**Kick-off: twin-hopper radio-controlled bait boat**

A carp-tackle brand wants a boat that carries bait and a rigged line from the bank to a chosen spot, drops them and comes back. Its customers fish alone, often at night. We will have it made under contract, 30,000 a year.

**What it must do**
- Carry 1.5 kg in two hoppers, 0.75 kg each, and empty either one on command.
- With that load stay upright, with the deck edge above water.
- Run for 2 hours at a mean 19 W, reach 1.2 m/s and answer at 400 m.
- Turn on the spot, to get out of reeds.
- Survive five seasons of 50 outings, with ten drops per hopper on each.

**Limits**
- Fit a bag compartment 560 x 300 x 220 mm, aerial folded.
- Weigh at most 2.3 kg with battery, without bait.
- Be lifted fully loaded by one hand: 35 N.
- Stand on gravel with its propellers off the ground.

**What it must fit**
- The brand's 7.4 V, 5,200 mAh lithium pack: 37 x 37 x 68 mm, 200 g, XT30 socket. The angler takes it out to charge, without tools.
- The brand's 2.4 GHz hand transmitter. Transmitter and charger are separate products.

**Environment**
Fresh water, weed, rain, sun, 0 to 35 °C. A leak at a propeller shaft must not sink the boat. Lights must show its heading in the dark.

**Cost and maker**
Factory cost is to stay under 55 euros without transmitter and charger. The maker is a contract moulder of outdoor goods. Tools with many side movements are slow and dear there, and the assembly line has screwdrivers and simple bench fixtures, but no skilled fitters.

---

**1. What the load asks**

The boat weighs about 2 kg and carries 1.5 kg, so the hull must displace 3.5 litres and the handle must lift 35 N. The bait has to leave over an edge, so it sits at one end, and trim becomes the main hull problem. Each hopper must open 5 x 50 x 10 = 2,500 times.

**2. One hull, with the bait over the stern**

A catamaran could drop bait between its hulls. Within 300 mm, two hulls of 90 mm leave a 120 mm gap, too narrow for two 92.5 mm hoppers abreast. It also needs two sealed shells. I choose one hull, 270 mm wide and about 500 mm long, with both hoppers side by side on the after deck.

The load's centre is about 68 mm from the stern. The hull is therefore deepest aft, and the battery stands at about y = 313 mm. A steel bar of 56 x 40 x 12 mm (about 210 g) lies in the bow at y = 432 mm. More ballast would push the empty boat's bow down and lift its propellers.

**3. Tipping 0.75 kg without a motor**

Gravity could tip a hopper hinged ahead of its load's centre. Its rear would then have to swing more than 50 mm down, and the deck is only about 9 mm below its floor. A servo per hopper would need 0.40 N m: 7.4 N x 50 mm = 0.37, plus the hopper's own weight. A micro servo gives 0.18.

So each hopper is hinged at its lower rear edge, and a torsion spring throws it open to 85 degrees. The angler presses it shut ashore.
- The spring is 1.7 mm stainless wire, 9.5 turns on a 6.8 mm mean diameter, wound up 86 degrees.
- Torque: 185,000 x 1.7⁴ / (64 x 6.8 x 9.5) x 1.5 rad = about 560 N mm. I count on 0.55 N m before friction and play.
- Bending stress: 32 x 550 / (π x 1.7³) = 1,140 MPa, and about 1,400 on the inside of the coil. That is high. I expect about 5,000 drops, not endless life.
- The torque fades as the hopper opens, but so does the need: the load's centre passes over the hinge at about 61 degrees.

A rubber buffer stops the hopper. A damper would be gentler, but the cost aim rules it out.

**4. One servo for two latches**

A 4 mm stainless pin holds a stamped catch at the front of each hopper. An empty hopper pulls up with 0.55 N m / 0.11 m = 5 N. Two servos would be the obvious release. One is cheaper: it turns a rocker, which draws one pin when it turns one way and the other pin when it turns back.

The 6.5 mm crank swings 45 degrees each way and draws a pin about 7 mm, where the catch needs about 4. The return spring rises from 2 to 5 N. With 1 N of friction, and the pin's head pushed at its outer edge, the servo sees about 6 N x 52/32 x 6.5 mm x cos 37° = 51 mN m at the end of its swing, against 60 rated and 180 at stall.

**5. Propulsion that should not flood the hull**

One propeller with a rudder cannot turn the boat on the spot and needs another servo. Inboard motors put shaft holes through the hull below water. I use two motors in sealed pods under the hull, 142 mm apart, steered by their difference in speed. Each pod's leads are potted, so a leaking shaft seal should flood only the pod.

Each bought 390 motor turns a 32 mm propeller directly, with no gearbox. I estimate 10 mN m at 6,500 rpm on 1.3 A. The 2.5 A limit allows 2.5 x 8.6 = 21.5 mN m, or about 20 after the motor's own friction. The motor's own bushes take the thrust; a bronze bush beside the seal keeps the shaft true there. Slotted guards keep weed off. Ashore the boat rests on its pods and keel.

**6. A rim that may lie under water**

A 3.2 mm silicone cord is squeezed to 2.5 mm (22 %) between deck and hull. Seventeen screws hold the rim from above. Six at the stern come from below, because the hoppers cover that edge, and stand 37 mm apart, because the stern sits lowest.

**7. A pack that comes out under the handle**

The hatch opening is 48 x 56 mm and takes the 37 x 37 mm pack end-on. The pack leans 25 degrees aft in its tray. A rigid handle would block the hatch, so the handle is webbing with a soft grip and is pushed aside. A quarter-turn knob locks the hatch. The pack's lead is long enough to unplug it in the open.

**8. Plugs that keep battery, switch and motors apart**

One board under the cabin roof carries radio, controller, motor bridges and a 6.3 A fuse. Battery, switch and motors each have their own kind of plug. The two motor plugs are alike, so the float test has to show that they are not swapped. An amplified 2.4 GHz module and an outside aerial serve the range. Motor leads lie in a bight on the hull floor, so the deck can stand beside the hull while plugged in. One lamp faces ahead, and one stands upright on each side of the stern.

**Making it at 30,000 a year**
- Hull, deck, hoppers, pods, guards, hatch and covers: moulded ABS, with walls mostly 1.5 to 2.5 mm, drafted. The hull opens straight up and down, without slides.
- Motor plate and crank: glass-filled nylon, for stiffness. Rocker, knob and hatch tongues: acetal, because they slide or flex.
- Hinge leaves and catches: stamped stainless steel. Hinge and latch pins: headed stainless steel.
- Trim weight: sawn flat bar, drilled and zinc plated.
- Propellers: moulded nylon. Lamp lens: clear polycarbonate. Springs: coiled stainless wire.
- Gaskets, foam wipers and pads: die cut.
- Bought: motors, servo, battery, switch, aerial, seals, bushes, sealing cord, lamps, connectors and screws.

**Assembly**
1. Build each pod on the bench, with motor, plate, cap, seal and propeller; pot its leads.
2. Screw pods, guards, battery tray and trim weight to the hull.
3. Fit lamps, switch, aerial socket, hatch, handle, release unit and board to the deck.
4. Stand the deck beside the hull, plug in, lay the cord and drive the rim screws.
5. Rivet the hinges on the bench, screw them to hoppers and deck, then stick the buffers on.
6. Put the battery in and float-test.

For service, a pod comes off with its plugged lead once the deck is up and its guard and cable clip are off.

**Check against the brief**
- *0.75 kg per hopper, dropped separately:* missed with ordinary bait; tipping to be tested. The spring has 0.55 N m for 0.40. Open, the rear wall slopes only about 14 degrees and may hold bait back, so it must flare more. Each hopper holds only about 0.40 litres level, so ordinary bait fills it well below 0.75 kg. Each must grow in height and width to about 0.75 / 0.65 = 1.15 litres, as pellets and boilies weigh only some 0.65 kg a litre; the brand's bait has to be weighed to fix the size, and the spring and heel worked out again.
- *Deck edge above water at 1.5 kg:* missed. I estimate the stern flange 14 mm under, resting on its seal; at 1 kg it is about 5 mm clear. The hull's rim must rise by more than 14 mm, for which the bag leaves 220 - 193 = 27 mm. The exact rise has to be worked out with the bigger hoppers. From their wall areas I estimate 0.05 kg more for the rim and 0.11 for the hoppers, but the 35 N lift leaves only 35 / 9.81 - 3.5 = 0.07 kg, so about 0.1 kg must come off hull and deck.
- *Upright at full load:* to be tested. With 0.75 kg on one side only I expect 8 degrees of heel and a stern corner awash, which the higher rim must also prevent.
- *2 hours at 19 W:* missed with a cold or aged pack; with a new one to be tested. 38.5 Wh / 19 W = 2.0 h, with nothing in reserve, so the brand must be asked for more capacity.
- *1.2 m/s, 400 m with the brand's transmitter, turning on the spot:* to be tested. The brand has to give us its radio protocol.
- *Rigged line:* to be tested. It has no release of its own and must leave with the bait, clear of the propellers.
- *2,500 drops:* to be tested. An empty hopper hits its buffer hard, and a deck hinge knuckle may take a slight set; its load has to be worked out, and the 1 mm leaf thickened to suit.
- *Five seasons:* not shown. The makers must confirm motor brushes and shaft seals for 250 x 2 = 500 h.
- *Bag size:* met, about 500 x 270 x 193 mm in 560 x 300 x 220; the bigger hoppers must keep within that.
- *Mass:* met, about 2.0 kg against 2.3.
- *35 N lift:* missed on balance; strength to be tested, chiefly the roof under the handle's feet. The loaded boat's centre of mass lies near y = 160 mm, aft of the grip, so it will hang stern-down. The handle must run across the boat over that centre, just ahead of the hoppers, and fall forward when let go, clear of their swing. The empty boat will then hang bow-down.
- *Propellers off the ground:* met, tips 8.5 mm above the guards' undersides. The boat does not stand level: it settles about 9 degrees bow-down onto pods and keel, with the guards just clear of flat ground.
- *The brand's pack, out without tools:* met, 37 x 37 mm through 48 x 56 mm, with knob and plug worked by hand.
- *Shaft leak:* to be tested. The pods are separate from the hull, but the potting has to hold the water back.
- *Lights:* to be tested. The stern lamps point up, so how well they show the heading from the bank is open; if too weakly, they must be turned aft.
- *Weed, rain, sun, 0 to 35 °C:* to be tested. Sun makes plain ABS brittle, so the outer mouldings need a UV-stabilised grade, not specified yet.
- *55 euros:* not costed; parts and labour have to be priced before release. One release servo, direct drive, no rudder and no dampers serve it.

**Low stern, small hoppers, handle too far forward, no reserve in the pack**

The model that follows has none of the changes to rim, hoppers and handle yet, and still has the 5,200 mAh pack. All four points hold up its release.

design.py (build123d, millimetres) builds the pieces and their assembly, and ends with product, the parts list, where each made piece names the folder of its shop programs. Its other words: bodies: what moves as one, the first standing still; joins: how the copies of a body hold; joints: a tree, each at 0 in the pose drawn; after: joints that move first; holds_by: the pair that keeps a setting, or hand, or load; stops: copies that meet at the end of a range; loops: pins that close a linkage; followers: pushed along until they touch; springs: their two ends; cables: drawn only; order: each copy with the way it comes from, and how far; show: about six seconds of the product at work; along: threaded on before the wire is fixed; flexes: a piece that bends as the hinge; limbs: a latch, tab or flap that bends as part of its piece; carries: the load of its use; yearly: how many are made in a year; spec: the ratings, loads, sizes and flows of such a product; aside: pushed off its place meanwhile; drives: what moves each axis; tools: tool points with their payload; balances: it walks, flies, swims or balances. Part 1 of 3:

FILE: design.py
"""Twin-hopper radio-controlled bait boat. x runs to starboard, y from the stern flange to the bow, z up from the foot of the guards."""

import functools
import math

from build123d import *


WALL = 2.5  # hull, deck and guards
THIN = 2  # small mouldings
RIB = 1.5
CORNER_R, THIN_CORNER_R, ROOT_R = 1.2, 1, 0.5  # inside corners between walls, and at the roots of ribs and low steps
DRAFT = 0.75
BOSS_D, PILOT_D, CLEAR_D = 6, 2.3, 3.2  # for ST2.9 tapping screws
SMALL_BOSS_D, SMALL_PILOT_D, SMALL_CLEAR_D = 5, 1.75, 2.4  # for ST2.2 tapping screws
SMALL_PILOT_DEPTH = 6.8

# Lines in plan: the nose radius, then half-breadth and y from the end of the straight side to the stem
GUNWALE = 15, ((135, 200), (132, 300), (119, 352), (98, 400), (72, 440), (40, 475), (0, 504))
BILGE = 7, ((114, 200), (111, 290), (97, 352), (62, 412), (0, 458))
SHOULDER = 6, ((100, 200), (95, 280), (84, 330), (66, 370), (42, 406), (0, 445))
CROWN = 6, ((80, 200), (73, 280), (58, 330), (35, 366), (0, 398))
CABIN = 50, ((92, 215), (91, 265), (83, 320), (58, 366), (0, 403))

# Rim
JOINT_Z, FLANGE_Z, STEP_Z, BAND_Z = 97.5, 100, 102.5, 88.7
BAND_IN, STEP_IN, DECK_IN, SHEER_IN = 2.2, 10.5, 18.5, 16.5  # inward from the gunwale
DECK_Y, TRANSOM_Y = 14.5, 16.5
RIM_SCREW_IN, RIM_BOSS_D, RIM_BOSS_Z, RIM_SEAT_D, RIM_SEAT_Z = 7.3, 8.4, 102, 5.9, 99.4
RIM_SCREW_YS = 15, 65, 115, 165, 215, 307, 389, 452
BOW_SCREW_Y, STERN_SCREW_X, STERN_BOSS_Z, BUFFER = 493, 55.5, 100.5, (8, 6.7, 5)  # buffer: diameters of foot and top, and height
STERN_PITCH, STERN_SEAT_Z, SPIGOT_Z, SPIGOT_PLAY = 37, 90.5, 92.5, 0.2  # four more stern screws lie up behind the band
CORD_D, CORD_IN, CORD_CORNER_R, CORD_RIB_IN, CORD_RIB_H = 3.2, 15.1, 11, 17, 2  # the cord is squeezed to 2.5

# Hull
BILGE_Z, TRANSOM_RAKE, CHINE_R = 25, 3, 3.5
TRANSOM_HALVES = 103.5, 112.3  # at the bilge line and under the rim; ahead of the transom the sides swell out to the seal
KEEL_Z, DEADRISE, RUN_Y, WING_X = 36, 4.7, 165, 130
KEEL = (230, 37), (290, 40), (365, 46), (420, 54), (465, 70), (495, 104)  # y, z: the hull is deepest aft, under the bait
WING = (230, 50), (290, 57), (365, 65), (420, 71), (465, 88), (495, 128)  # the bottom carried out to WING_X
TUNNEL_X, TUNNEL_Z, TUNNEL_R, TUNNEL_YS, TUNNEL_EDGE_R = 68, 28.6, 25.5, (48, 76), 2.5
GATE_PAD = 160, 31.4, 6  # y, z and diameter of the sprue's seat on the keel
FRAME_YS, FRAME_DEPTH = (180, 235, 360, 405), 9
TRIM, TRIM_Y, TRIM_Z, TRIM_SCREW_X, TRIM_HOLE_D = (56, 40, 12), 432, 80, 16, 3.4  # a flat bar in the bow trims the boat against its bait

# Deck
DECK_LEVELS = 97, 104, 113, 119.5  # foot, edge, shoulder and crown
DECK_LEAN = 10
RECESS_DEPTH, RECESS_LINE = 1.6, ((130, 279), (113, 286), (88, 307), (66, 342))
BOW_RISE, BOW_LINE = 3.3, ((130, 353), (47, 389), (47, 350))
FORE_Y, FORE_Z, FORE_SLOPE = 385, 121, 8.5
CABIN_Z, CABIN_LEAN = 108, 33
ROOF_Y, ROOF_Z, ROOF_ALONG_R, ROOF_ACROSS_R = 185, 152, 1060, 140
WELL_X, WELL_Y, WELL_Z, WELL_LEAN = 96.5, 131, 105, 14

# Hoppers
HOPPER_X, HOPPER_H, HOPPER_R, HOPPER_OPEN = 47.5, 43, 4, 85
HOPPER_RIM, HOPPER_FLOOR = (92.5, -16, 124), (84.5, -2, 98)  # width, and rear and front from the hinge
HOPPER_SOLE = 2.5  # the floor bears the spring's leg; the rear wall strikes the buffer, and tapers inside from this to THIN at the rim
HOPPER_LIFT, HOPPER_FEET, OVERTRAVEL = 4.3, ((-11, 92), (11, 92)), 1  # the feet meet the deck only after the latch has dropped in
HINGE_Y, HINGE_Z, HINGE_L, HINGE_PIN_D = 18, WELL_Z + HOPPER_LIFT, 38, 2
LEAF_T, LEAF_W, LEAF_R, LEAF_CURL, LEAF_ROOT = 1, 18, 1.05, 280, 2.1
KNUCKLES = (-19, -14.2), (9.2, 14)
LEAF_HOLES, LEAF_NOTCH, LEAF_RIB_L = ((-16.3, 5.3), (11.8, 5.3)), (18.4, 4.6), 12
PIN_HEAD_D, PIN_TAIL_D, PIN_HEAD_H, PIN_HEAD_R, PIN_LEAD, PIN_PLAY = 3.2, 2.9, 0.7, 0.3, 0.3, 0.1
SPRING_WIRE, SPRING_R, SPRING_PITCH, SPRING_TURNS, SPRING_LEG = 1.7, 3.4, 1.75, 9.5, 17
SPRING_PRELOAD = HOPPER_OPEN + 1  # 0.55 N m when shut, and next to nothing when open; 1400 MPa inside the coil, which it bears for about 5,000 drops
SLEEVE = 4.5, 2.2, 18  # the coil's arbor on the pin: outside, bore and length
COIL_ROOM_R = 4.8  # a shallow trough in deck and hopper, so that the coil bears on its sleeve alone
CATCH_T, CATCH_W, CATCH_R, CATCH_Y, CATCH_Z, CATCH_RAMP = 1.2, 17, 1.2, 84, -0.95, 65
CATCH_LEGS, CATCH_LIP = (20.5, 19.5, 3), 80  # straight lengths of foot, ramp and lip, and the lip's angle
CATCH_HOLES, CATCH_FORK, CATCH_WINDOW = ((-5, 13), (5, 13)), (2.6, 8), (9, 6.8)

# Release
LATCH_Z, LATCH_D, LATCH_TIP_Y, LATCH_HEAD_Y, LATCH_HEAD, LATCH_TRAVEL = 121, 4, 124.5, 171.8, (9.5, 1.6), 7.7
LATCH_NOSE_R, LATCH_HEAD_R, FORK_XS, FORK_PRONG, CRANK_TOP = 1.2, 0.4, (-3.9, 4.7), 2.8, 1.3
GUIDE_YS, GUIDE_T, GUIDE_W, GUIDE_HOLE_D, WELL_HOLE_D = (139.5, 157), 3, 11, 4.3, 4.8
WIPER, WIPER_GAP = (10, 3.8, 3), 2  # foam ring round each pin: outside, bore and thickness
CLIP_GROOVE_D, CLIP_D, CLIP_T = 3.2, 7, 0.6
RETURN_D, RETURN_WIRE, RETURN_COILS, RETURN_FREE = 6, 0.5, 7, 18
CHASSIS_Z, CHASSIS_W, CHASSIS_YS = 109, 108, (137.5, 193.5)
TOWERS, TOWER_D, TOWER_Z = ((-28, 150), (28, 150), (-20, 187.5), (20, 187.5)), 9.6, 130.5
ROCKER_Y, ROCKER_Z, ROCKER_T, ROCKER_W, ROCKER_BORE = 170, 126.5, 3, 10, 6
SERVO_X, SERVO_SWING, SERVO_BOSS_L, SERVO_PILOT_D, CRANK_R, CRANK_PIN_D = 27, 45, 6.5, 1.55, 6.5, 3
SERVO_CASE, SERVO_EARS, SERVO_UP, SERVO_DOWN = (22.8, 12.2), (32.3, 2.5), 6.8, 15.9  # micro servo, 23 x 12
SERVO_PLAY, SERVO_SHIFT, SERVO_NOTCH = 0.5, 6.5, (4, 5)  # the servo drops in abaft its place, with its lead in the notch, and slides ahead
SERVO_MID, SERVO_HOLES, SERVO_COLLAR, SPLINE_D, SPLINE_H, SPLINE_TEETH = -5.3, (-19.2, 8.6), (11.6, 4), 4.8, 3, 21

# Drives; y is measured from the motor's face, but for the lead clips and the guards from the stern flange
POD_X, POD_Y, POD_Z, POD_D = 71, 75, 24.5, 34
POD_SEAM, POD_SHOULDER, POD_NOSE = -10, 50, 86
POD_BORE, POD_SEAT_D, POD_SCREW_Y = 29, 30.6, -7
POD_MOUTH_D, POD_MOUTH_YS = 31.4, (-5.4, -4.1)  # the mouth is wider than the O-ring until past the screw's hole
CAP_END, CAP_NOSE_D, CAP_HEEL = -22, 13, -12.5
RING_BORE, RING_CORD, RING_GROOVE = 28, 1.5, (28.2, 2)
SEAL_D, SEAL_L, SEAL_GRIP, CAP_KEY_W, MOTOR_TAG = 6, 3, 0.2, 4.4, (9, 5)
BUSH_D, BUSH_L, BUSH_GRIP, CAP_BORE, REGISTER_H, PLATE_FLOAT = 7, 4, 0.06, 25.2, 2.5, 0.2
CAP_CORNERS = 1.2, 0.6, 0.3, 0.3  # radii in the cap's hollow, round the bush's boss, in the ring's groove and at the seam
PLATE_FLAT = 14.6  # from the axis: a flat on the motor plate's rim keeps its gate's vestige off the pod
SADDLE_YS, SADDLE_W, SADDLE_H, SADDLE_WIRE_Y = (25, 66), 15, 25.7, 55
CRADLE_Y, CRADLE_Z, CRADLE_SIZE = 29, 31.5, (40.4, 40)
POCKET_R = 0.6  # in the corner of each saddle's pocket, clear of the gasket
GASKET_WIDTHS, GASKET_T, GASKET_GAP = (17.5, 10), 1.5, 1.2
MOTOR_LEAD_D, CUP_D, CUP_ZS, PLUG_WINDOW = 1.9, 6, (16, 23), (9.4, 11, 1)  # the leads are potted in a cup on the pod, and their plug passes a window in the hull
LEAD_PITCH = 2.9  # each lead fills a hole of its own in the cup's floor, which holds the resin back
P_CLIP, P_CLIP_Y, P_CLIP_Z, P_CLIP_SCREW, P_CLIP_HOLE = (4, 10, 1.2), 170, 53, 10, 4.4  # bore, width and thickness
MOTOR_D, MOTOR_L, MOTOR_BOSS, MOTOR_SCREW_X, SHAFT_D, SHAFT_L = 27.7, 46, (10, 2), 8, 2.3, 39.5  # 390 can
PROP_Y, PROP_D, PROP_PITCH, HUB_D, HUB_L, HUB_END_D, BLADE_Z = -23, 32, 26, 7, 13.5, 5.4, 5.5
SHAFT_THREAD, HUB_PLAY = (2, 3.6), 0.06  # M2; a black lock nut forms the spinner's tip
DRIVE_PIN = 1.2, 5  # lies in a slot of the hub: it turns the propeller and takes its thrust and the nut's pull
BLADE_LINE = (2, -2), (9, -2.6), (14, -1.8), (PROP_D / 2, 0), (13.5, 3.5), (7.5, 5.8), (2, 2.2)
PROP_ANGLES = -57, -46
GUARD_YS, GUARD_HALVES, GUARD_THROAT_X, GUARD_THROAT_Y = (25, 102), (33.2, 24.8), 16.5, 54
GUARD_THROAT_RISE = 27
GUARD_SECTION = (0, 0), (0.42, 3.8), (0.72, 12.5), (0.92, 28), (1, 48)  # share of the half-width, and height
GUARD_TABS, GUARD_TAB_D, GUARD_TAB_T, GUARD_CHEEK = ((33, 32.5), (29.5, 95)), 7.5, 2, (29, 40)
GUARD_SLOTS, GUARD_SLOT_YS, GUARD_SLOT_Z = ((0, 7.8), (11.7, 7.2), (24.9, 12)), (29, 50), 21  # offset from the axis and width

# Hatch, handle and fittings
HATCH_Y, HATCH_SINK, HATCH_SIZE, HATCH_H, HATCH_R, HATCH_GAP = 288, 3.9, (59, 72), 6.5, 8, 0.7
OPENING, COAMING_H, HATCH_FOAM, HATCH_FOAM_SIZES = (48, 56), 2.5, 3, ((54.5, 62.5, 6), (46, 54, 3))
TONGUE_Y, TONGUE_REACH, TONGUE_W, TONGUE_T, STEM_D, STEM_FLAT, STEM_END, KNOB_D, KNOB_Z = 18.5, 12.7, 11, 3, 7, 5, -4, 14, 6.7
KNOB_LEVER, KNOB_FIN, LATCH_TURN, LATCH_LUG, DETENT = (6, 22), (6, 3), 90, (70, 2), (19, 1.5, 0.5)  # lug: angle and height; detent: arm, radius and depth
HATCH_BOSS_D, HATCH_RIB, HATCH_RAMP = 10.4, (1.1, 5), 42
FOOT_YS, FOOT_RISE, FOOT_SIZE, FOOT_SCREW_PITCH = (178, 362), 0.3, (30, 35), 11.5
FOOT_R, FOOT_H, FOOT_RIM, FOOT_SEAT_T, STRAP_W, STRAP_T, STRAP_HOLE_D = 7, 4.4, (3.5, 0.6), 4.1, 20, 2, 3.6  # rim: width and height
DECK_GATE_Y, DECK_GATE_ROOM = 14, 5.5  # the deck's gate lies under the rear foot, and its vestige in a hole of the strap
ARCH_Y, ARCH_Z, ARCH_R, ARCH_ENDS = 258, 101, 85, (-35, 50)
GRIP_W, GRIP_T, GRIP_ENDS = 27, 14, (-31, 46)
GROOVES, GROOVE_FIRST, GROOVE_STEP, GROOVE_W, GROOVE_DEPTH = 9, -19, 6.2, 3, 2.6
PANEL_X, PANEL_Y, PANEL_Z, PANEL_D, PANEL_T = 40, 348, 134, 17, 3.7  # seats of the switch and the aerial
SWITCH_CASE, SWITCH_BUSH, SWITCH_PIVOT, SWITCH_THROW = (7.9, 13.2, 9.7), (6, 9), 6.9, 25  # M6 x 0.75 toggle
SWITCH_LEVER, SWITCH_TAGS = 11.5, (-4.7, 0)
SMA_D, SMA_L, SMA_TAIL, SMA_FLANGE, SMA_RING = 6.35, 11, 10, (9.5, 11), (6, 1)  # sealed SMA bulkhead socket, 1/4-36
AERIAL_D, AERIAL_SEAT, AERIAL_KNUCKLE, AERIAL_L = 11, 6, 26, 162
LENS_D, LENS_DEPTH = 17.2, 9.9
LENS_FLAT = 8.1  # from the axis: a flat under the rim gives the gate's vestige room, and the glue fills it
HOOD_Y, HOOD_Z, HOOD_L, HOOD_D, HOOD_STEM_Y, HOOD_STEM_D, HOOD_SEAT_Z = 421, 127, 31, 20, -17, 7, 118
STERN_LAMP, LAMP_MOUNT_D, LAMP_MOUNT_Z, LAMP_SEAT_Z = (106.5, 30), 12, 113, 110
GAUGE_X, GAUGE_Y, GAUGE_PITCH, GAUGE_SEAT_Z = 95, 168, 5.5, 112.4
GAUGE_SIZE, GAUGE_SHIFT, GAUGE_SOCKET_X, GAUGE_Z, GAUGE_SCREW_Y = (16, 46), -3.5, -7.5, 106.7, 19

# Battery and electronics
PACK, PACK_R, PACK_LEAN, TAB, TAB_Z = (37, 37, 68), 9, 25, (16, 36, 0.3), 52  # the pack leans aft, toward the hatch and the handle's crown
TRAY_Y, TRAY_Z, TRAY_H, TRAY_DIP, TRAY_W, TRAY_YS, TRAY_RIB_X = 311, 65, 38, 8, 42, (-23, 36), 6  # y is measured from the pack's heel
TRAY_SCREWS, PAD, PAD_R, PAD_Z = ((-29, -16), (-29, 20), (29, -16), (29, 20)), (16, 24, 3), 3, 22
XT30, PLUG_H, BOX_WINDOW = (10.2, 5.2, 9), 6, (78, 10.5)
BOARD_Y, BOARD_Z, BOARD_SIZE, BOARD_R, BOARD_T = 222, 135.6, (96, 50), 2, 1.6
RADIO_PLUG = 27, 16.5, 4.3  # the U.FL socket on the radio module
BOARD_SCREWS = (-44, -21), (44, -21), (-44, 21), (44, 21)
BOX_Z, BOX_DEPTH, BOX_EAR_X, SOCKET_ROW = 132, 12.5, 56.5, 18.5
POWER_SOCKET, SIGNAL_SOCKET = (3.96, 8.5, 9.4), (2.5, 5.75, 7)  # JST VH and XH: pitch, depth, height
INLET_SOCKET, ISOLATOR_SOCKET = (5, *XT30[1:]), (2 * POWER_SOCKET[0], *POWER_SOCKET[1:])  # XT30, and a three-way VH without its middle pin: neither lead fits another socket
POWER_PIN_HOLES = {POWER_SOCKET: 1.7, ISOLATOR_SOCKET: 1.7, INLET_SOCKET: 1.8}
SOCKETS = {  # x and row on the board, series, poles
    "starboard motor": (-33, -1, POWER_SOCKET, 2), "port motor": (33, -1, POWER_SOCKET, 2), "battery": (0, 1, INLET_SOCKET, 2), "switch": (-13, 1, ISOLATOR_SOCKET, 2),
    "starboard lamp": (-21, -1, SIGNAL_SOCKET, 2), "port lamp": (21, -1, SIGNAL_SOCKET, 2), "bow lamp": (-30, 1, SIGNAL_SOCKET, 2),
    "gauge": (-6.5, -1, SIGNAL_SOCKET, 5), "servo": (9, -1, SIGNAL_SOCKET, 3)}

LOW, HIGH = (Align.CENTER, Align.CENTER, Align.MIN), (Align.CENTER, Align.CENTER, Align.MAX)
SIDES = -1, 1


def tan(degrees):
    return math.tan(math.radians(degrees))


def sin(degrees):
    return math.sin(math.radians(degrees))


def cos(degrees):
    return math.cos(math.radians(degrees))


def peg(d, root, tip):
    """A drafted round on the z axis: d across at the height tip, thicker toward root."""
    length = abs(tip - root)
    return Solid.make_cone(d / 2 + length * tan(DRAFT), d / 2, length, Plane((0, 0, root), z_dir=(0, 0, tip - root)))


def core_pin(d, mouth, end):
    """A drafted hole that is d across at its mouth."""
    return peg(d - 2 * abs(end - mouth) * tan(DRAFT), mouth, end)


def pad(width, length, radius, root, tip, draft=DRAFT):
    """A drafted block with round corners: width x length at the height tip, larger toward root."""
    with BuildPart() as block:
        for z, grow in ((root, abs(tip - root) * tan(draft)), (tip, 0)):
            with BuildSketch(Plane.XY.offset(z)):
                RectangleRounded(width + 2 * grow, length + 2 * grow, radius + grow)
        loft(ruled=True)
    return block.part


def rounded_tip(block, radius, end=-1):
    """A block with the edges of its top (end -1) or its bottom (end 0) rounded."""
    return block.fillet(radius, block.faces().sort_by(Axis.Z)[end].edges())


def sharp_edges(part, least=60, hollow=True):
    """The edges at which two faces turn by least degrees or more: the inside corners, or else the outside ones."""
    faces, corners = {}, []
    for face in part.faces():
        for edge in face.edges():
            faces.setdefault(edge, []).append(face)
    for edge, pair in faces.items():
        if len(pair) == 2:
            first, second = (face.normal_at(edge @ 0.5) for face in pair)
            if first.get_angle(second) >= least and part.is_inside(edge @ 0.5 + (first - second).normalized() * 0.2) == hollow:
                corners.append(edge)
    return corners


def ruled(*wires):
    return Solid.make_loft(list(wires), ruled=True)


@functools.cache
def side_curve(line):
    points = [Vector(x, y) for x, y in line[1]]
    last, before = (points[-1] - points[-2]).normalized(), (points[-1] - points[-3]).normalized()
    return Edge.make_spline(points, [Vector(0, 1), last + (last - before) * 0.9])


def inside(line, t, inset):
    """The point that lies inset inside the starboard curve of a line, at the share t of its length."""
    way = side_curve(line).tangent_at(t)
    return side_curve(line).position_at(t) + Vector(-way.Y, way.X) * inset


def share(short):
    """The share of a curve's length up to which short(t) holds."""
    low, high = 0, 1
    for _ in range(32):
        t = (low + high) / 2
        low, high = (t, high) if short(t) else (low, t)
    return low


@functools.cache
def plan(line, z, inset=0, stern=None, corner=2, tail=None):
    """The closed outline that lies inset inside a line at the height z, cut square at y = stern; with tail, its sides draw in aft to that half-breadth."""
    stern = inset if stern is None else stern
    radius = max(line[0] - inset, 3)
    end = share(lambda t: inside(line, t, inset + radius).X > 0)
    points = [inside(line, end * k / 10, inset) for k in range(11)]
    half, tip = points[0].X, inside(line, end, inset + radius).Y + radius
    heel = (tail or half) - corner
    splay = 2 * math.degrees(math.atan((half - corner - heel) / (points[0].Y - stern - corner)))
    with BuildLine() as outline:
        Line((-heel, stern), (heel, stern))
        for side in SIDES:
            quarter = side * (heel + corner * cos(splay)), stern + corner * (1 - sin(splay))
            RadiusArc((side * heel, stern), quarter, -side * corner)
            if tail:
                TangentArc((side * half, points[0].Y), quarter, tangent=(0, -1))
            else:
                Line(quarter, (side * half, points[0].Y))
            way = side_curve(line).tangent_at(end)
            Spline([(side * p.X, p.Y) for p in points], tangents=[(0, 1), (side * way.X, way.Y)])
        ThreePointArc((points[-1].X, points[-1].Y), (0, tip), (-points[-1].X, points[-1].Y))
    return Pos(0, 0, z) * Wire(outline.edges())


def rim_block(inset, root, tip, draft=1, stern=None, corner=2):
    """The gunwale's outline, inset at the height root and drawn in by the draft toward tip."""
    lean = abs(tip - root) * tan(draft)
    stern = inset if stern is None else stern
    return ruled(plan(GUNWALE, root, inset, stern, corner), plan(GUNWALE, tip, inset + lean, stern + lean, corner))


@functools.cache
def rim_screws():
    half, straight = GUNWALE[1][0]
    halves = [half - RIM_SCREW_IN if y <= straight else inside(GUNWALE, share(lambda t: inside(GUNWALE, t, RIM_SCREW_IN).Y < y), RIM_SCREW_IN).X for y in RIM_SCREW_YS]
    return [(side * x, y) for x, y in zip(halves, RIM_SCREW_YS) for side in SIDES] + [(0, BOW_SCREW_Y)]


def bottom_z(x):
    """Height of the hull's bottom in the straight run aft."""
    return KEEL_Z + abs(x) * tan(DEADRISE)


def roof_z(x, y):
    radius = ROOF_ALONG_R - ROOF_ACROSS_R + math.sqrt(ROOF_ACROSS_R**2 - x**2)
    return ROOF_Z - ROOF_ALONG_R + math.sqrt(radius**2 - (y - ROOF_Y) ** 2)


def roof_seat(y, sink):
    """A flat seat on the centre line, sunk into the cabin roof and sloping with it."""
    return Location((0, y, roof_z(0, y) - sink), (-math.degrees(math.asin((y - ROOF_Y) / ROOF_ALONG_R)), 0, 0))


HATCH_SEAT = roof_seat(HATCH_Y, HATCH_SINK)
FOOT_SEATS = [roof_seat(y, -FOOT_RISE) for y in FOOT_YS]
FOOT_SCREWS = [seat * Pos(0, side * FOOT_SCREW_PITCH / 2) for seat in FOOT_SEATS for side in SIDES]
DECK_GATE = FOOT_SEATS[0] * Pos(0, DECK_GATE_Y)
STRAP_HOLES = [*((place, STRAP_HOLE_D) for place in FOOT_SCREWS), (DECK_GATE, DECK_GATE_ROOM)]
GUARD_SCREWS = [(POD_X + side * x, y) for x, y in GUARD_TABS for side in SIDES]
BUFFERS = [(side * STERN_SCREW_X, RIM_SCREW_IN) for side in SIDES]
SUNK_SCREWS = [(x + side * STERN_PITCH, y) for x, y in BUFFERS for side in SIDES]
STERN_SCREWS = BUFFERS + SUNK_SCREWS  # from below, as the hoppers cover them
TRIM_SCREWS = [(side * TRIM_SCREW_X, TRIM_Y) for side in SIDES]
CLIP_SCREWS = [(side * (POD_X - P_CLIP_SCREW), P_CLIP_Y) for side in SIDES]
POD_SCREWS = [(side * POD_X, POD_Y + y) for side in SIDES for y in SADDLE_YS]
SADDLE_Z, SADDLE_MID, SADDLE_L = POD_Z + SADDLE_H, sum(SADDLE_YS) / 2, SADDLE_YS[1] - SADDLE_YS[0]
KNUCKLE_R = LEAF_R + LEAF_T
GAUGE_LAMPS = [(0, (k - 1.5) * GAUGE_PITCH) for k in range(4)]
BOX_SIZE = BOARD_SIZE[0] + 3, BOARD_SIZE[1] + 3
CATCH_SILL = (LATCH_Z - LATCH_D / 2 - 0.03 - HINGE_Z - CATCH_Z - CATCH_T - CATCH_R * (1 - cos(CATCH_RAMP))) / sin(CATCH_RAMP)  # along the ramp
WIPER_Y = WELL_Y + 0.8 * WALL + (LATCH_Z - WELL_Z + WALL) * tan(WELL_LEAN) + WIPER_GAP / cos(WELL_LEAN)
WIPER_SEATS = [Location((side * HOPPER_X, WIPER_Y, LATCH_Z), (90 - WELL_LEAN, 0, 0)) for side in SIDES]
RIM_BOSS_FOOT = BAND_Z + 0.3
STERN_SEATS = [(x, y, z) for places, z in ((BUFFERS, RIM_BOSS_FOOT), (SUNK_SCREWS, STERN_SEAT_Z)) for x, y in places]
CORD_RIB_R = CORD_CORNER_R + CORD_IN - CORD_RIB_IN
RETURN_FITTED = GUIDE_YS[1] - GUIDE_YS[0] - GUIDE_T - CLIP_T
SPLINE_Z = CHASSIS_Z + SERVO_UP + SERVO_COLLAR[1] + SPLINE_H
SPRING_SPLAY = round(math.degrees(math.asin((HOPPER_LIFT - SPRING_R - SPRING_WIRE / 2) / SPRING_LEG)), 1)  # behind the leaves, one leg bears on the hopper and one on the deck
SPRING_WINDING = 360 * SPRING_TURNS - 2 * SPRING_SPLAY
LEAD_HOLES = [(side * LEAD_PITCH / 2, SADDLE_WIRE_Y) for side in SIDES]
SERVO_WINDOW = SERVO_CASE[0] + SERVO_PLAY, SERVO_CASE[1] + SERVO_PLAY + SERVO_SHIFT
SEAL_Y = CAP_END + THIN


def hull_body(wall):
    """The hull up to the rim, or the room that lies wall inside it."""
    sections = []
    for x, rows in ((-WING_X, WING), (0, KEEL), (WING_X, WING)):
        with BuildLine() as section:
            points = [(y - 0.6 * wall, z + 1.03 * wall) for y, z in ((RUN_Y, bottom_z(x)), *rows)]
            Line((0, points[0][1]), points[0])
            Spline(points, tangents=[(1, 0), (1, 1.25)])
            Polyline(points[-1], (points[-1][0], 2 * JOINT_Z), (0, 2 * JOINT_Z), (0, points[0][1]))
        sections.append(Plane.YZ.offset(x) * Wire(section.edges()))
    corner, (low, high) = CHINE_R + 1 - wall, TRANSOM_HALVES
    with BuildPart() as body:
        add(ruled(plan(BILGE, BILGE_Z, wall, TRANSOM_Y + TRANSOM_RAKE + wall, corner, low - wall), plan(GUNWALE, JOINT_Z, SHEER_IN + wall, TRANSOM_Y + wall, corner, high - wall)))
        add(ruled(*sections), mode=Mode.INTERSECT)
    return body.part


def tunnel(wall):
    """The arched recess over a propeller."""
    start, end = TUNNEL_YS
    with BuildPart() as arch:
        with BuildSketch():
            with BuildLine():
                Polyline((0, end + wall), (0, 0), (TUNNEL_R + wall, 0), (TUNNEL_R + wall, start))
                bend = TangentArc((TUNNEL_R + wall, start), (TUNNEL_R / 2 + wall * 0.7, end + wall), tangent=(0, 1))
                Line(bend @ 1, (0, end + wall))
            make_face()
        revolve(axis=Axis.Y)
    return arch.part.rotate(Axis.Y, 90)


def gate_seat(wall):
    """A shallow cone on the keel, or the room inside it."""
    y, z, d = GATE_PAD
    height = KEEL_Z + 1.8 - z
    return Solid.make_cone(d / 2 - 0.4 * wall, d / 2 - 0.4 * wall + height, height, Plane((0, y, z + wall)))


def make_hull():
    tunnels = [(side * TUNNEL_X, 0, TUNNEL_Z) for side in SIDES]
    saddles = [(side * POD_X, POD_Y + SADDLE_MID) for side in SIDES]
    pocket = SADDLE_W + 4
    guard_screws = [(side * x, y, bottom_z(x)) for x, y in GUARD_SCREWS for side in SIDES]
    tray_screws = [(x, TRAY_Y + y) for x, y in TRAY_SCREWS]
    under = JOINT_Z - WALL
    with BuildPart() as cradle:  # a skirt on the bottom, which the pod lies in
        add(pad(*CRADLE_SIZE, 3, SADDLE_Z, CRADLE_Z))
        add(pad(*(size - 2 * THIN for size in CRADLE_SIZE), 1.2, CRADLE_Z - 1, SADDLE_Z + 1), mode=Mode.SUBTRACT)
        with Locations(Location((0, 0, POD_Z), (90, 0, 0))):
            Cylinder(POD_D / 2 + 0.6, 2 * CRADLE_SIZE[1], mode=Mode.SUBTRACT)
    with BuildPart() as outside:
        add(hull_body(0))
        fillet([e for e in outside.edges() if e.bounding_box().max.Z < under and e.bounding_box().size.X > 0.5 and abs(e.center().Y - RUN_Y) > 1], CHINE_R)
        with Locations(*tunnels):
            add(tunnel(0), mode=Mode.SUBTRACT)
        fillet([e for e in outside.edges(Select.NEW) if e.length > 0.5], TUNNEL_EDGE_R)
        with Locations(*[(side * POD_X, POD_Y + CRADLE_Y) for side in SIDES]):
            add(cradle.part)
        fillet(outside.edges(Select.NEW), ROOT_R)
        with Locations(*saddles):  # pockets for the pods' saddles
            add(rounded_tip(pad(pocket, SADDLE_L + pocket, pocket / 2 - 0.5, KEEL_Z, SADDLE_Z, 2), POCKET_R), mode=Mode.SUBTRACT)
    with BuildPart() as room:
        add(hull_body(WALL))
        with Locations(*tunnels):
            add(tunnel(WALL), mode=Mode.SUBTRACT)
        fillet([e for e in sharp_edges(room.part, 40, hollow=False) if e.bounding_box().max.Z < under], CORNER_R)
        with Locations(*saddles):
            add(rounded_tip(pad(pocket + 2 * WALL, SADDLE_L + pocket + 2 * WALL, pocket / 2 + WALL - 0.5, KEEL_Z, SADDLE_Z + WALL, 2), POCKET_R + WALL), mode=Mode.SUBTRACT)
        fillet([e for e in room.edges(Select.NEW) if e.length > 0.5], CORNER_R)
    with BuildPart() as frames:
        with Locations(*[(0, y) for y in FRAME_YS]):
            add(pad(2 * WING_X, 1.1, 0.3, BILGE_Z, BAND_Z, 0.55))
        add(hull_body(FRAME_DEPTH + WALL), mode=Mode.SUBTRACT)
        with Locations(*tray_screws):
            add(peg(BOSS_D, BILGE_Z, TRAY_Z))
        with Locations(*TRIM_SCREWS):
            add([peg(BOSS_D, BILGE_Z, TRIM_Z), pad(1.1, TRIM[1] - 4, 0.3, BILGE_Z, TRIM_Z, 0.55)])
        with Locations(*CLIP_SCREWS):
            add(peg(BOSS_D + 0.4, BILGE_Z, P_CLIP_Z))
        with Locations(*guard_screws):
            add(peg(SMALL_BOSS_D, 0, SMALL_PILOT_DEPTH))
        add(hull_body(WALL / 2), mode=Mode.INTERSECT)
    with BuildPart() as rim:
        add(rim_block(BAND_IN, JOINT_Z, BAND_Z, 3))
        add(rounded_tip(rim_block(BAND_IN + THIN + 0.3, BAND_Z - 1, under), THIN_CORNER_R), mode=Mode.SUBTRACT)
    with BuildPart() as bosses:
        with Locations(*rim_screws()):
            add(peg(BOSS_D + 0.4, under + 1, RIM_BOSS_FOOT))
        add([Pos(x, y) * peg(SMALL_BOSS_D + 2 * SPIGOT_PLAY + 2 * RIB, under + 1, z) for x, y, z in STERN_SEATS])
    with BuildPart() as cord_rib:  # keeps the sealing cord in its place
        add(rim_block(CORD_RIB_IN, JOINT_Z - 1, JOINT_Z + CORD_RIB_H, corner=CORD_RIB_R))
        add(rim_block(CORD_RIB_IN + RIB, JOINT_Z + CORD_RIB_H + 1, JOINT_Z - 2, corner=CORD_RIB_R - RIB), mode=Mode.SUBTRACT)
    with BuildPart() as hull:
        add([outside.part, rim.part])
        fillet(hull.edges(Select.NEW).filter_by_position(Axis.Z, under - 0.1, under + 0.1), CORNER_R)
        add([*bosses.solids(), cord_rib.part, gate_seat(0)])
        add([room.part, gate_seat(WALL)], mode=Mode.SUBTRACT)
        add(frames.part)
        fillet([e for e in hull.edges(Select.NEW) if min(abs(e.center().Y - y) for y in FRAME_YS) < RIB], ROOT_R)
        with Locations(*rim_screws()):
            add(peg(PILOT_D, JOINT_Z + 1, BAND_Z + 1.8), mode=Mode.SUBTRACT)
        with Locations(*STERN_SCREWS):  # sockets for the deck's spigots
            add([peg(SMALL_BOSS_D + 2 * SPIGOT_PLAY, JOINT_Z + 1, SPIGOT_Z), peg(SMALL_CLEAR_D, JOINT_Z, BAND_Z)], mode=Mode.SUBTRACT)
        with Locations(*[(x, y, TRAY_Z) for x, y in tray_screws], *[(x, y, P_CLIP_Z) for x, y in CLIP_SCREWS], *[(x, y, TRIM_Z) for x, y in TRIM_SCREWS]):
            add(peg(PILOT_D, 1, -8.3), mode=Mode.SUBTRACT)
        with Locations(*guard_screws):
            add(peg(SMALL_PILOT_D, -1, SMALL_PILOT_DEPTH - RIB), mode=Mode.SUBTRACT)
        with Locations(*[(x, y, SADDLE_Z) for x, y in POD_SCREWS]):
            Cylinder(CLEAR_D / 2, 3 * WALL, mode=Mode.SUBTRACT)
        with Locations(*[(side * POD_X, POD_Y + SADDLE_WIRE_Y, SADDLE_Z) for side in SIDES]):
            add(pad(*PLUG_WINDOW, WALL + 1, -1), mode=Mode.SUBTRACT)
    return hull.part


def make_trim_weight():
    with BuildPart() as weight:
        Box(*TRIM, align=LOW)
        with Locations(*[(side * TRIM_SCREW_X, 0) for side in SIDES]):
            Hole(TRIM_HOLE_D / 2)
    return weight.part


@functools.cache
def camber():
    """The swell of the side decks and the foredeck."""
    foot, edge, shoulder, crown = DECK_LEVELS
    return Solid.make_loft([plan(GUNWALE, foot, DECK_IN - 10, 0), plan(GUNWALE, edge, DECK_IN + 1, 0), plan(SHOULDER, shoulder), plan(CROWN, crown)])


def deck_field(line, way, wall, curved):
    """The part of the deck ahead of (way 1) or abaft (way -1) a line across it, with a sloping edge."""
    wires = []
    for z in (BAND_Z, DECK_LEVELS[-1] + 10):
        shift = wall + (z - DECK_LEVELS[1]) * tan(DECK_LEAN)
        points = [(x - shift * 0.9, y + way * shift * 0.9) for x, y in line]
        far = 260 + way * 270
        with BuildLine() as outline:
            for side in SIDES:
                (Spline if curved else Polyline)([(side * x, y) for x, y in points])
            Line(points[-1], (-points[-1][0], points[-1][1]))
            Polyline(points[0], (points[0][0], far), (-points[0][0], far), (-points[0][0], points[0][1]))
        wires.append(Pos(0, 0, z) * Wire(outline.edges()))
    return ruled(*wires)


@functools.cache
def cabin(wall):
    inset, rise = wall / cos(CABIN_LEAN), ROOF_Z + 2 - CABIN_Z
    with BuildPart() as roof:
        with BuildSketch(Plane.XZ.offset(-ROOF_Y)):
            with Locations((0, ROOF_Z - ROOF_ACROSS_R)):
                Circle(ROOF_ACROSS_R - wall)
            with Locations((0, ROOF_Z)):
                Rectangle(2 * WELL_X + 10, ROOF_ACROSS_R, mode=Mode.INTERSECT)
        axis = Axis((0, ROOF_Y, ROOF_Z - ROOF_ALONG_R), (-1, 0, 0))
        revolve(axis=axis, revolution_arc=20)
    with BuildPart() as house:
        add(ruled(plan(CABIN, CABIN_Z, inset, WELL_Y - 15), plan(CABIN, CABIN_Z + rise, inset + rise * tan(CABIN_LEAN), WELL_Y - 15)))
        add(roof.part.rotate(axis, -6), mode=Mode.INTERSECT)
    return house.part


def hatch_recess(wall):
    """The hatch's seat in the roof; its front is a ramp, which the unlatched hatch slides up."""
    with BuildPart() as recess:
        for rise in (0, 10):
            grow, ramp = wall + rise * tan(15), rise * (tan(HATCH_RAMP) - tan(15))
            with BuildSketch(Plane.XY.offset(rise - wall)):
                with Locations((0, ramp / 2)):
                    RectangleRounded(HATCH_SIZE[0] + 1 + 2 * grow, HATCH_SIZE[1] + 1 + 2 * grow + ramp, HATCH_R + grow)
        loft(ruled=True)
        fillet(recess.edges().group_by(Axis.Z)[0], THIN_CORNER_R + wall)
    return recess.part


def well(wall):
    """The hoppers' well, or the body that lies wall outside it; it runs out astern."""
    with BuildPart() as hollow:
        for rise in (0, 60):
            with BuildSketch(Plane.XY.offset(WELL_Z - wall + rise)):
                Rectangle(2 * (WELL_X + wall + rise * tan(2)), 2 * (WELL_Y + wall * 0.8 + rise * tan(WELL_LEAN)))
        loft(ruled=True)
        fillet(hollow.edges() - hollow.edges().group_by(Axis.Z)[-1], CORNER_R + wall)
    return hollow.part


def deck_body(wall):
    """The deck as a solid, or the room that lies wall inside it."""
    drop = 1.1 * wall
    levels = [Pos(0, 0, rise - drop) * camber() for rise in (-RECESS_DEPTH, 0, BOW_RISE)]
    with BuildPart() as body:
        add([levels[0], *(levels[1] & deck_field(RECESS_LINE, -1, wall, True)).solids(), *(levels[2] & deck_field(BOW_LINE, 1, wall, False)).solids()])
        lean = (STEP_Z - FLANGE_Z + 1) * tan(DECK_LEAN)
        add(rim_block(DECK_IN + wall - lean, FLANGE_Z - 1, DECK_LEVELS[-1] + 5, DECK_LEAN, DECK_Y + wall - lean), mode=Mode.INTERSECT)
        with Locations(Location((0, FORE_Y, FORE_Z - wall), (-FORE_SLOPE, 0, 0))):
            Box(2 * WING_X, 300, 30, align=LOW, mode=Mode.SUBTRACT)
        add(cabin(wall))
        add(well(wall), mode=Mode.SUBTRACT)
        with Locations(HATCH_SEAT):
            add(hatch_recess(wall), mode=Mode.SUBTRACT)
        with Locations(*FOOT_SEATS):
            if wall:
                add(pad(FOOT_SCREW_PITCH, 2 * FOOT_SCREW_PITCH, 3, 0, -FOOT_SEAT_T, 15), mode=Mode.SUBTRACT)
            else:
                add(pad(*FOOT_SIZE, FOOT_R, -WALL, 0, 15))
        add(rim_block(STEP_IN + wall, JOINT_Z - 1 if wall else JOINT_Z + 1, STEP_Z - wall, 2))
        if wall:
            corners = sharp_edges(body.part, 45, hollow=False)  # those of the cord's groove, and all above the step
            fillet([e for e in corners if abs(e.center().Z - STEP_Z + wall) < 0.1 or e.center().Z > STEP_Z - 0.5], CORNER_R)
        else:
            fillet([e for e in sharp_edges(body.part, 20) if STEP_Z - 0.1 < e.center().Z < FORE_Z + 2], ROOT_R)  # the step, the panels' creases and the cabin's foot
            add(rim_block(0, JOINT_Z, FLANGE_Z, 2, corner=3))
    return body.part


def leaf_seat():
    """Two screw bosses with a rib each, which carry a hinge leaf clear of the spring's leg; the origin lies on the hinge line."""
    with BuildPart() as seat:
        with Locations(*LEAF_HOLES):
            add(peg(SMALL_BOSS_D, -HOPPER_LIFT - 0.8, -KNUCKLE_R))
            with Locations((0, LEAF_RIB_L / 2)):
                add(pad(RIB, LEAF_RIB_L, 0.5, -HOPPER_LIFT - 0.8, -KNUCKLE_R))
    return seat.part


def coil_room():
    """The room round a hinge's coil; the origin lies on the hinge line."""
    return Solid.make_cylinder(COIL_ROOM_R, LEAF_NOTCH[0], Plane.YZ.offset(-LEAF_NOTCH[0] / 2))

def make_deck():
    lamps = [(side * STERN_LAMP[0], STERN_LAMP[1]) for side in SIDES]
    panels = [(side * PANEL_X, PANEL_Y) for side in SIDES]
    panel_seats = list(zip(panels, (SMA_FLANGE, SWITCH_CASE[:2])))
    hinges = [(side * HOPPER_X, HINGE_Y, HINGE_Z) for side in SIDES]
    hinge_screws = [(side * HOPPER_X + x, HINGE_Y + y) for side in SIDES for x, y in LEAF_HOLES]
    gauge_screws = [(GAUGE_X, GAUGE_Y + side * GAUGE_SCREW_Y) for side in SIDES]
    bosses = [(x, y, TOWER_Z) for x, y in TOWERS] + [(x, BOARD_Y + y, BOARD_Z) for x, y in BOARD_SCREWS] + [(side * BOX_EAR_X, BOARD_Y, BOX_Z) for side in SIDES]
    leaf_z, hood = HINGE_Z - KNUCKLE_R, (0, HOOD_Y + HOOD_STEM_Y)
    with BuildPart() as fittings:  # the board's box and the bosses under the cabin roof
        with Locations((0, BOARD_Y)):
            add(pad(BOX_SIZE[0] + 2 * RIB, BOX_SIZE[1] + 2 * RIB, 2 + RIB, ROOF_Z, BOX_Z))
            add(pad(*BOX_SIZE, 2, BOX_Z - 1, ROOF_Z + 1, 0.55), mode=Mode.SUBTRACT)
        add([Pos(x, y) * peg(BOSS_D if z == TOWER_Z else SMALL_BOSS_D, ROOF_Z, z) for x, y, z in bosses])
        add([Pos(p) * peg(PANEL_D + 2 * WALL, ROOF_Z, PANEL_Z - WALL) for p in panels])  # the roof keeps its wall under the sunk seats
        add([Pos(p) * pad(width + 2, length + 2, 2, PANEL_Z, PANEL_Z - PANEL_T) for p, (width, length) in panel_seats])
        add(cabin(WALL / 2), mode=Mode.INTERSECT)
    with BuildPart() as coaming:
        with Locations((0, HATCH_Y)):
            add(pad(OPENING[0] + 2 * THIN - 0.4, OPENING[1] + 2 * THIN - 0.4, 4 + THIN, BOX_Z, ROOF_Z - 2))
        with Locations(HATCH_SEAT * Pos(0, 0, -1)):
            Box(2 * OPENING[0], 2 * OPENING[1], COAMING_H + 1, align=LOW, mode=Mode.INTERSECT)
    with BuildPart() as deck:
        add(deck_body(0))
        with Locations(*lamps):
            add(peg(LAMP_MOUNT_D, WELL_Z, LAMP_MOUNT_Z))
        with Locations(*panels):
            add(peg(PANEL_D, PANEL_Z - 7, PANEL_Z))
        with Locations(*hinges):
            add(leaf_seat())
            add(coil_room(), mode=Mode.SUBTRACT)
        add([Pos(p) * peg(RIM_BOSS_D, FLANGE_Z - 1, z) for places, z in ((rim_screws(), RIM_BOSS_Z), (BUFFERS, STERN_BOSS_Z)) for p in places])
        add(deck_body(WALL), mode=Mode.SUBTRACT)
        add([fittings.part, coaming.part, Pos(hood) * peg(HOOD_STEM_D + 4, HOOD_SEAT_Z, HOOD_SEAT_Z - 6),
             *(Pos(p) * peg(SMALL_BOSS_D, WELL_Z - 1, leaf_z - SMALL_PILOT_DEPTH - RIB) for p in hinge_screws),
             *(Pos(p) * peg(SMALL_BOSS_D, JOINT_Z + 1, SPIGOT_Z) for p in STERN_SCREWS),
             *(Pos(p) * peg(SMALL_BOSS_D, GAUGE_SEAT_Z + 1.5, GAUGE_Z) for p in gauge_screws)])
        # Seats, and the openings for hatch, lamps, switch and aerial
        add([Pos(0, HATCH_Y) * pad(*OPENING, 4, ROOF_Z, BOX_Z + 4, 0.55), Pos(hood) * peg(HOOD_STEM_D + 4.6, HOOD_SEAT_Z + 3, HOOD_SEAT_Z),
             *(Pos(p) * peg(PANEL_D + 0.6, PANEL_Z + 5, PANEL_Z) for p in panels),
             *(Pos(p) * pad(width + 0.6, length + 0.6, 0.5, PANEL_Z - 10, PANEL_Z - PANEL_T) for p, (width, length) in panel_seats),
             *(Pos(p) * peg(7.5, FLANGE_Z, LAMP_SEAT_Z) for p in lamps),
             *(Pos(GAUGE_X + x, GAUGE_Y + y) * peg(4.2, GAUGE_Z, GAUGE_SEAT_Z) for x, y in GAUGE_LAMPS),
             *(Pos(p) * peg(RIM_BOSS_D, STEP_Z + 1, STERN_BOSS_Z) for p in BUFFERS),
             *(Pos(p) * peg(RIM_SEAT_D, STEP_Z + 1, RIM_SEAT_Z) for p in rim_screws())], mode=Mode.SUBTRACT)
        add([*(Pos(x, y) * peg(d, z + 5, z - 5) for x, y, z, d in deck_holes()),
             *(Pos(x, y) * core_pin(PILOT_D if z == TOWER_Z else SMALL_PILOT_D, z - 1, roof_z(x, y) - RIB - 0.2) for x, y, z in bosses),
             *(Pos(p) * peg(SMALL_PILOT_D, leaf_z + 1, leaf_z - SMALL_PILOT_DEPTH) for p in hinge_screws),
             *(Pos(p) * core_pin(SMALL_PILOT_D + 0.05, SPIGOT_Z - 1, FLANGE_Z - 1) for p in STERN_SCREWS),
             *(Pos(p) * peg(SMALL_PILOT_D, GAUGE_Z - 1, GAUGE_SEAT_Z) for p in gauge_screws)], mode=Mode.SUBTRACT)
        with Locations(*[Location((side * HOPPER_X, WELL_Y + 5, LATCH_Z), (90, 0, 0)) for side in SIDES]):
            Cylinder(WELL_HOLE_D / 2, 8, mode=Mode.SUBTRACT)
    return deck.part


def deck_holes():
    """x, y, height and diameter of the holes that go straight down through the deck."""
    return [*((x, y, RIM_SEAT_Z - 1, CLEAR_D) for x, y in rim_screws()),
            *((side * STERN_LAMP[0], STERN_LAMP[1], LAMP_SEAT_Z + 1, 5) for side in SIDES),
            *((GAUGE_X + x, GAUGE_Y + y, GAUGE_SEAT_Z + 0.6, 3.05) for x, y in GAUGE_LAMPS),
            *((*(place * Pos(0, 0, -WALL / 2)).position, 3.6) for place in FOOT_SCREWS),
            (PANEL_X, PANEL_Y, PANEL_Z - 2, SWITCH_BUSH[0] + 0.1), (-PANEL_X, PANEL_Y, PANEL_Z - 2, SMA_D + 0.1),
            (0, HOOD_Y + HOOD_STEM_Y, HOOD_SEAT_Z - 3, HOOD_STEM_D + 0.1)]


def make_cord():
    path = plan(GUNWALE, 0, CORD_IN, None, CORD_CORNER_R)
    with BuildPart() as cord:
        with BuildSketch(Plane(path.position_at(0), z_dir=path.tangent_at(0))):
            Circle(CORD_D / 2)
        sweep(path=path)
    return cord.part


def tub(wall, sole):
    """A hopper as a solid, or the room inside it; the origin lies on the hinge line."""
    with BuildPart() as body:
        for rise, back in ((sole, sole), (HOPPER_H + wall, wall)):
            width, rear, front = (low + (high - low) * rise / HOPPER_H for low, high in zip(HOPPER_FLOOR, HOPPER_RIM))
            rear, front = rear + 1.05 * back, front - 1.15 * wall
            with BuildSketch(Plane.XY.offset(HOPPER_LIFT + rise)):
                with Locations((0, (rear + front) / 2)):
                    RectangleRounded(width - 2 * wall, front - rear, HOPPER_R - wall)
        loft(ruled=True)
        fillet(body.edges().group_by(Axis.Z)[0], THIN_CORNER_R if wall else 2)
    return body.part


def make_hopper():
    catch_z = CATCH_Z + CATCH_T
    catch_screws = [(x, CATCH_Y + y, catch_z) for x, y in CATCH_HOLES]
    screws = [(-x, y, KNUCKLE_R) for x, y in LEAF_HOLES] + catch_screws
    floor = HOPPER_LIFT + 1
    with BuildPart() as boss:
        add(peg(SMALL_BOSS_D, THIN + 1.5, SMALL_PILOT_DEPTH + RIB))
        fillet(boss.edges().group_by(Axis.Z)[-1], 1.2)
    with BuildPart() as hopper:
        add(tub(0, 0))
        with Locations(*catch_screws):
            add(peg(SMALL_BOSS_D + 0.6, SMALL_PILOT_DEPTH, 0))
        add([tub(THIN, HOPPER_SOLE), coil_room()], mode=Mode.SUBTRACT)
        add(leaf_seat().rotate(Axis.Y, 180))
        with Locations((0, CATCH_Y + THIN)):
            add(pad(CATCH_W, RIB, 0.5, floor, catch_z))
        with Locations(*HOPPER_FEET):
            add(pad(RIB, 8, 0.5, floor, WELL_Z - HINGE_Z + OVERTRAVEL))
        with Locations(*screws):
            add(boss.part)
            add(peg(SMALL_PILOT_D, -1, SMALL_PILOT_DEPTH), mode=Mode.SUBTRACT)
    return hopper.part


def make_hinge_leaf():
    with BuildPart() as leaf:
        with BuildSketch(Plane.XY.offset(-KNUCKLE_R)) as plate:
            with Locations((0, (LEAF_ROOT + LEAF_W) / 2)):
                Rectangle(HINGE_L, LEAF_W - LEAF_ROOT)
            fillet(plate.vertices().group_by(Axis.Y)[-1], 2)
            for start, end in KNUCKLES:
                with Locations((start, 0)):
                    Rectangle(end - start, LEAF_W / 2, align=Align.MIN)
            RectangleRounded(LEAF_NOTCH[0], 2 * LEAF_NOTCH[1], 0.4, mode=Mode.SUBTRACT)
            with Locations(*LEAF_HOLES):
                Circle(SMALL_CLEAR_D / 2, mode=Mode.SUBTRACT)
        extrude(amount=LEAF_T)
        with BuildSketch(Plane.XZ):
            for start, end in KNUCKLES:
                with Locations((start, -KNUCKLE_R)):
                    Rectangle(end - start, LEAF_T, align=Align.MIN)
        revolve(axis=Axis((0, 0, 0), (-1, 0, 0)), revolution_arc=LEAF_CURL)
    return leaf.part


def make_hinge_pin(peened=True):
    """The head lies below z = 0; the other end is peened over the last knuckle, on the bench."""
    length = HINGE_L + PIN_PLAY
    with BuildPart() as pin:
        Cylinder(PIN_HEAD_D / 2, PIN_HEAD_H, align=HIGH)
        fillet(pin.edges().group_by(Axis.Z)[0], PIN_HEAD_R)
        Cylinder(HINGE_PIN_D / 2, length + (0 if peened else PIN_HEAD_H * (PIN_TAIL_D / HINGE_PIN_D) ** 2), align=LOW)
        if peened:
            with Locations((0, 0, length)):
                Cylinder(PIN_TAIL_D / 2, PIN_HEAD_H, align=LOW)
        else:
            chamfer(pin.edges().group_by(Axis.Z)[-1], PIN_LEAD)
    return pin.part


@functools.cache
def spring_path(radius, pitch, winding, legs):
    """A torsion spring's wire round the z axis: a leg, the coil and a leg."""
    with BuildLine() as path:
        coil = Helix(pitch, pitch * winding / 360, radius)
        first = Line(coil @ 0 - Vector(0, legs[0]), coil @ 0)
        last = Line(coil @ 1, coil @ 1 + Vector(-sin(winding), cos(winding)) * legs[1])
    return first @ 0, first % 0, last @ 1, path.wire()


HINGE_COIL = SPRING_R, SPRING_PITCH, SPRING_WINDING, (SPRING_LEG, SPRING_LEG)


def make_hopper_spring():
    start, heading, _, path = spring_path(*HINGE_COIL)
    with BuildPart() as spring:
        with BuildSketch(Plane(start, z_dir=heading)):
            Circle(SPRING_WIRE / 2)
        sweep(path=path, is_frenet=True)
    return spring.part


def make_catch():
    """A foot under the hopper, and a ramp that presses the latch pin back until it drops into the window; its end is turned in."""
    foot, ramp, lip = CATCH_LEGS
    with BuildPart() as catch:
        with BuildSketch(Plane.YZ):
            with BuildLine():
                sole = Line((0, CATCH_T / 2), (foot, CATCH_T / 2))
                bend = JernArc(sole @ 1, sole % 1, CATCH_R + CATCH_T / 2, CATCH_RAMP)
                rise = Line(bend @ 1, bend @ 1 + (bend % 1) * ramp)
                turn = JernArc(rise @ 1, rise % 1, CATCH_R + CATCH_T / 2, CATCH_LIP)
                Line(turn @ 1, turn @ 1 + (turn % 1) * lip)
            trace(line_width=CATCH_T)
        extrude(amount=CATCH_W / 2, both=True)
        slope = Plane((0, (bend @ 1).X, (bend @ 1).Y), (1, 0, 0), (0, -sin(CATCH_RAMP), cos(CATCH_RAMP)))
        across = Axis((0, 0, 0), (0, -sin(CATCH_RAMP + CATCH_LIP), cos(CATCH_RAMP + CATCH_LIP)))
        fillet(catch.edges().filter_by(across).group_by(Axis.Z)[-1] + catch.edges().filter_by(Axis.Z).group_by(Axis.Y)[0], 2)
        with BuildSketch():
            with Locations(*CATCH_HOLES):
                Circle(SMALL_CLEAR_D / 2)
            SlotOverall(2 * CATCH_FORK[1], CATCH_FORK[0], rotation=90)
        extrude(amount=CATCH_T, mode=Mode.SUBTRACT)
        with BuildSketch(slope):
            with Locations((0, CATCH_SILL + CATCH_WINDOW[1] / 2)):
                RectangleRounded(*CATCH_WINDOW, 1)
        extrude(amount=CATCH_T, both=True, mode=Mode.SUBTRACT)
    return catch.part


def make_buffer():
    """The open hopper's stop; it gives half its height to an empty hopper's 0.3 J."""
    foot, top, height = BUFFER
    with BuildPart() as buffer:
        Cone(top / 2, foot / 2, height, align=HIGH)
    return buffer.part


def make_latch_pin():
    """The nose lies at z = 0."""
    length, groove = LATCH_HEAD_Y - LATCH_TIP_Y, GUIDE_YS[0] + GUIDE_T - LATCH_TIP_Y
    with BuildPart() as pin:
        Cylinder(LATCH_D / 2, length, align=LOW)
        fillet(pin.edges().group_by(Axis.Z)[0], LATCH_NOSE_R)
        with Locations((0, 0, length)):
            Cylinder(LATCH_HEAD[0] / 2, LATCH_HEAD[1], align=LOW)
        fillet(pin.edges().group_by(Axis.Z)[-1], LATCH_HEAD_R)
        with BuildSketch(Plane.XY.offset(groove - 0.05)):  # for a DIN 6799 clip
            Circle(LATCH_D)
            Circle(CLIP_GROOVE_D / 2, mode=Mode.SUBTRACT)
        extrude(amount=CLIP_T + 0.05, mode=Mode.SUBTRACT)
    return pin.part


def make_clip():
    with BuildPart() as clip:
        with BuildSketch():
            Circle(CLIP_D / 2)
            Circle(CLIP_GROOVE_D / 2, mode=Mode.SUBTRACT)
            Polygon((1.35, 0), (1.4, 1.6), (2.6, 3.5), (-2.6, 3.5), (-1.4, 1.6), (-1.35, 0), align=None, mode=Mode.SUBTRACT)
        extrude(amount=CLIP_T)
    return clip.part


def ring(outer, bore, height):
    with BuildPart() as part:
        Cylinder(outer / 2, height, align=LOW)
        Cylinder(bore / 2, height, align=LOW, mode=Mode.SUBTRACT)
    return part.part


def make_pin_wiper():
    return ring(*WIPER)


def make_latch_spring():
    return ring(RETURN_D, RETURN_D - 2 * RETURN_WIRE, RETURN_FITTED)


def make_release_frame():
    """Carries servo, rocker and latch pins; the origin lies on the rocker's axis, on top of the plate."""
    towers = [(x, y - ROCKER_Y, TOWER_Z - CHASSIS_Z) for x, y in TOWERS] + [(0, 0, ROCKER_Z - CHASSIS_Z)]
    guides = [(side * HOPPER_X, y + GUIDE_T - t / 2 - ROCKER_Y, t, top) for side in SIDES for y, t, top in zip(GUIDE_YS, (GUIDE_T + 1.2, GUIDE_T), (LATCH_Z + GUIDE_W / 2, ROCKER_Z - 0.5))]
    servo_screws = [(SERVO_X + x, 0) for x in SERVO_HOLES]
    pivot = ROCKER_Z - CHASSIS_Z
    with BuildPart() as frame:
        with Locations((0, sum(CHASSIS_YS) / 2 - ROCKER_Y)):
            add(pad(CHASSIS_W, CHASSIS_YS[1] - CHASSIS_YS[0], 3, -THIN, 0))
        add([Pos(x, y) * peg(TOWER_D, -1, z) for x, y, z in towers])
        add(peg(ROCKER_BORE - 0.2, pivot - 1, pivot + ROCKER_T + 0.2))
        add([Pos(x, y) * pad(GUIDE_W, t - 0.15, 0.5, -1, top - CHASSIS_Z) for x, y, t, top in guides])
        with Locations(*[Pos(0, -ROCKER_Y, -CHASSIS_Z) * seat for seat in WIPER_SEATS]):  # parallel to the well's wall
            Box(2 * GUIDE_W, GUIDE_W + 4, GUIDE_T, align=LOW, mode=Mode.SUBTRACT)
        with Locations(*servo_screws):
            add(peg(SMALL_BOSS_D - 0.8, -1, -SERVO_BOSS_L))
        with BuildSketch():
            with Locations((SERVO_X + SERVO_MID, -SERVO_SHIFT / 2)):
                Rectangle(*SERVO_WINDOW)
            with Locations((SERVO_X + SERVO_MID + SERVO_WINDOW[0] / 2, -SERVO_SHIFT)):
                RectangleRounded(2 * SERVO_NOTCH[0], SERVO_NOTCH[1], 1)
        extrude(amount=THIN + 1, both=True, mode=Mode.SUBTRACT)
        add([Pos(x, y) * peg(TOWER_D - 3.2, -THIN - 1, z - (THIN if x else ROCKER_T)) for x, y, z in towers], mode=Mode.SUBTRACT)
        add([Pos(x, y, z) * peg(CLEAR_D, 1, -THIN - 1) for x, y, z in towers[:-1]], mode=Mode.SUBTRACT)
        add(peg(PILOT_D, pivot + ROCKER_T + 1, pivot - ROCKER_T - 1), mode=Mode.SUBTRACT)
        with Locations(*servo_screws):
            add(peg(SERVO_PILOT_D, 1, -SERVO_BOSS_L - 0.5), mode=Mode.SUBTRACT)
        with Locations(*[Location((x, y, LATCH_Z - CHASSIS_Z), (90, 0, 0)) for x, y, *_ in guides]):
            Cylinder(GUIDE_HOLE_D / 2, 2 * GUIDE_T, mode=Mode.SUBTRACT)
    return frame.part


def make_rocker():
    """Turned either way by the crank pin in its slot, it draws one latch pin by the head and leaves the other."""
    drop = LATCH_Z - ROCKER_Z - LATCH_HEAD[0] / 2
    with BuildPart() as rocker:
        with BuildSketch():
            RectangleRounded(2 * (HOPPER_X + FORK_XS[1]) + FORK_PRONG + 1, ROCKER_W, 2)
            Circle(ROCKER_BORE + 0.5)
            Circle(ROCKER_BORE / 2, mode=Mode.SUBTRACT)
            with Locations((SERVO_X + CRANK_R - 1, 0)):
                SlotCenterToCenter(4, CRANK_PIN_D + 0.2, mode=Mode.SUBTRACT)
        extrude(amount=ROCKER_T)
        with Locations(*[(side * (HOPPER_X + x), 0) for side in SIDES for x in FORK_XS]):
            add(pad(FORK_PRONG, ROCKER_T - 0.2, 0.4, 1, drop))
    return rocker.part
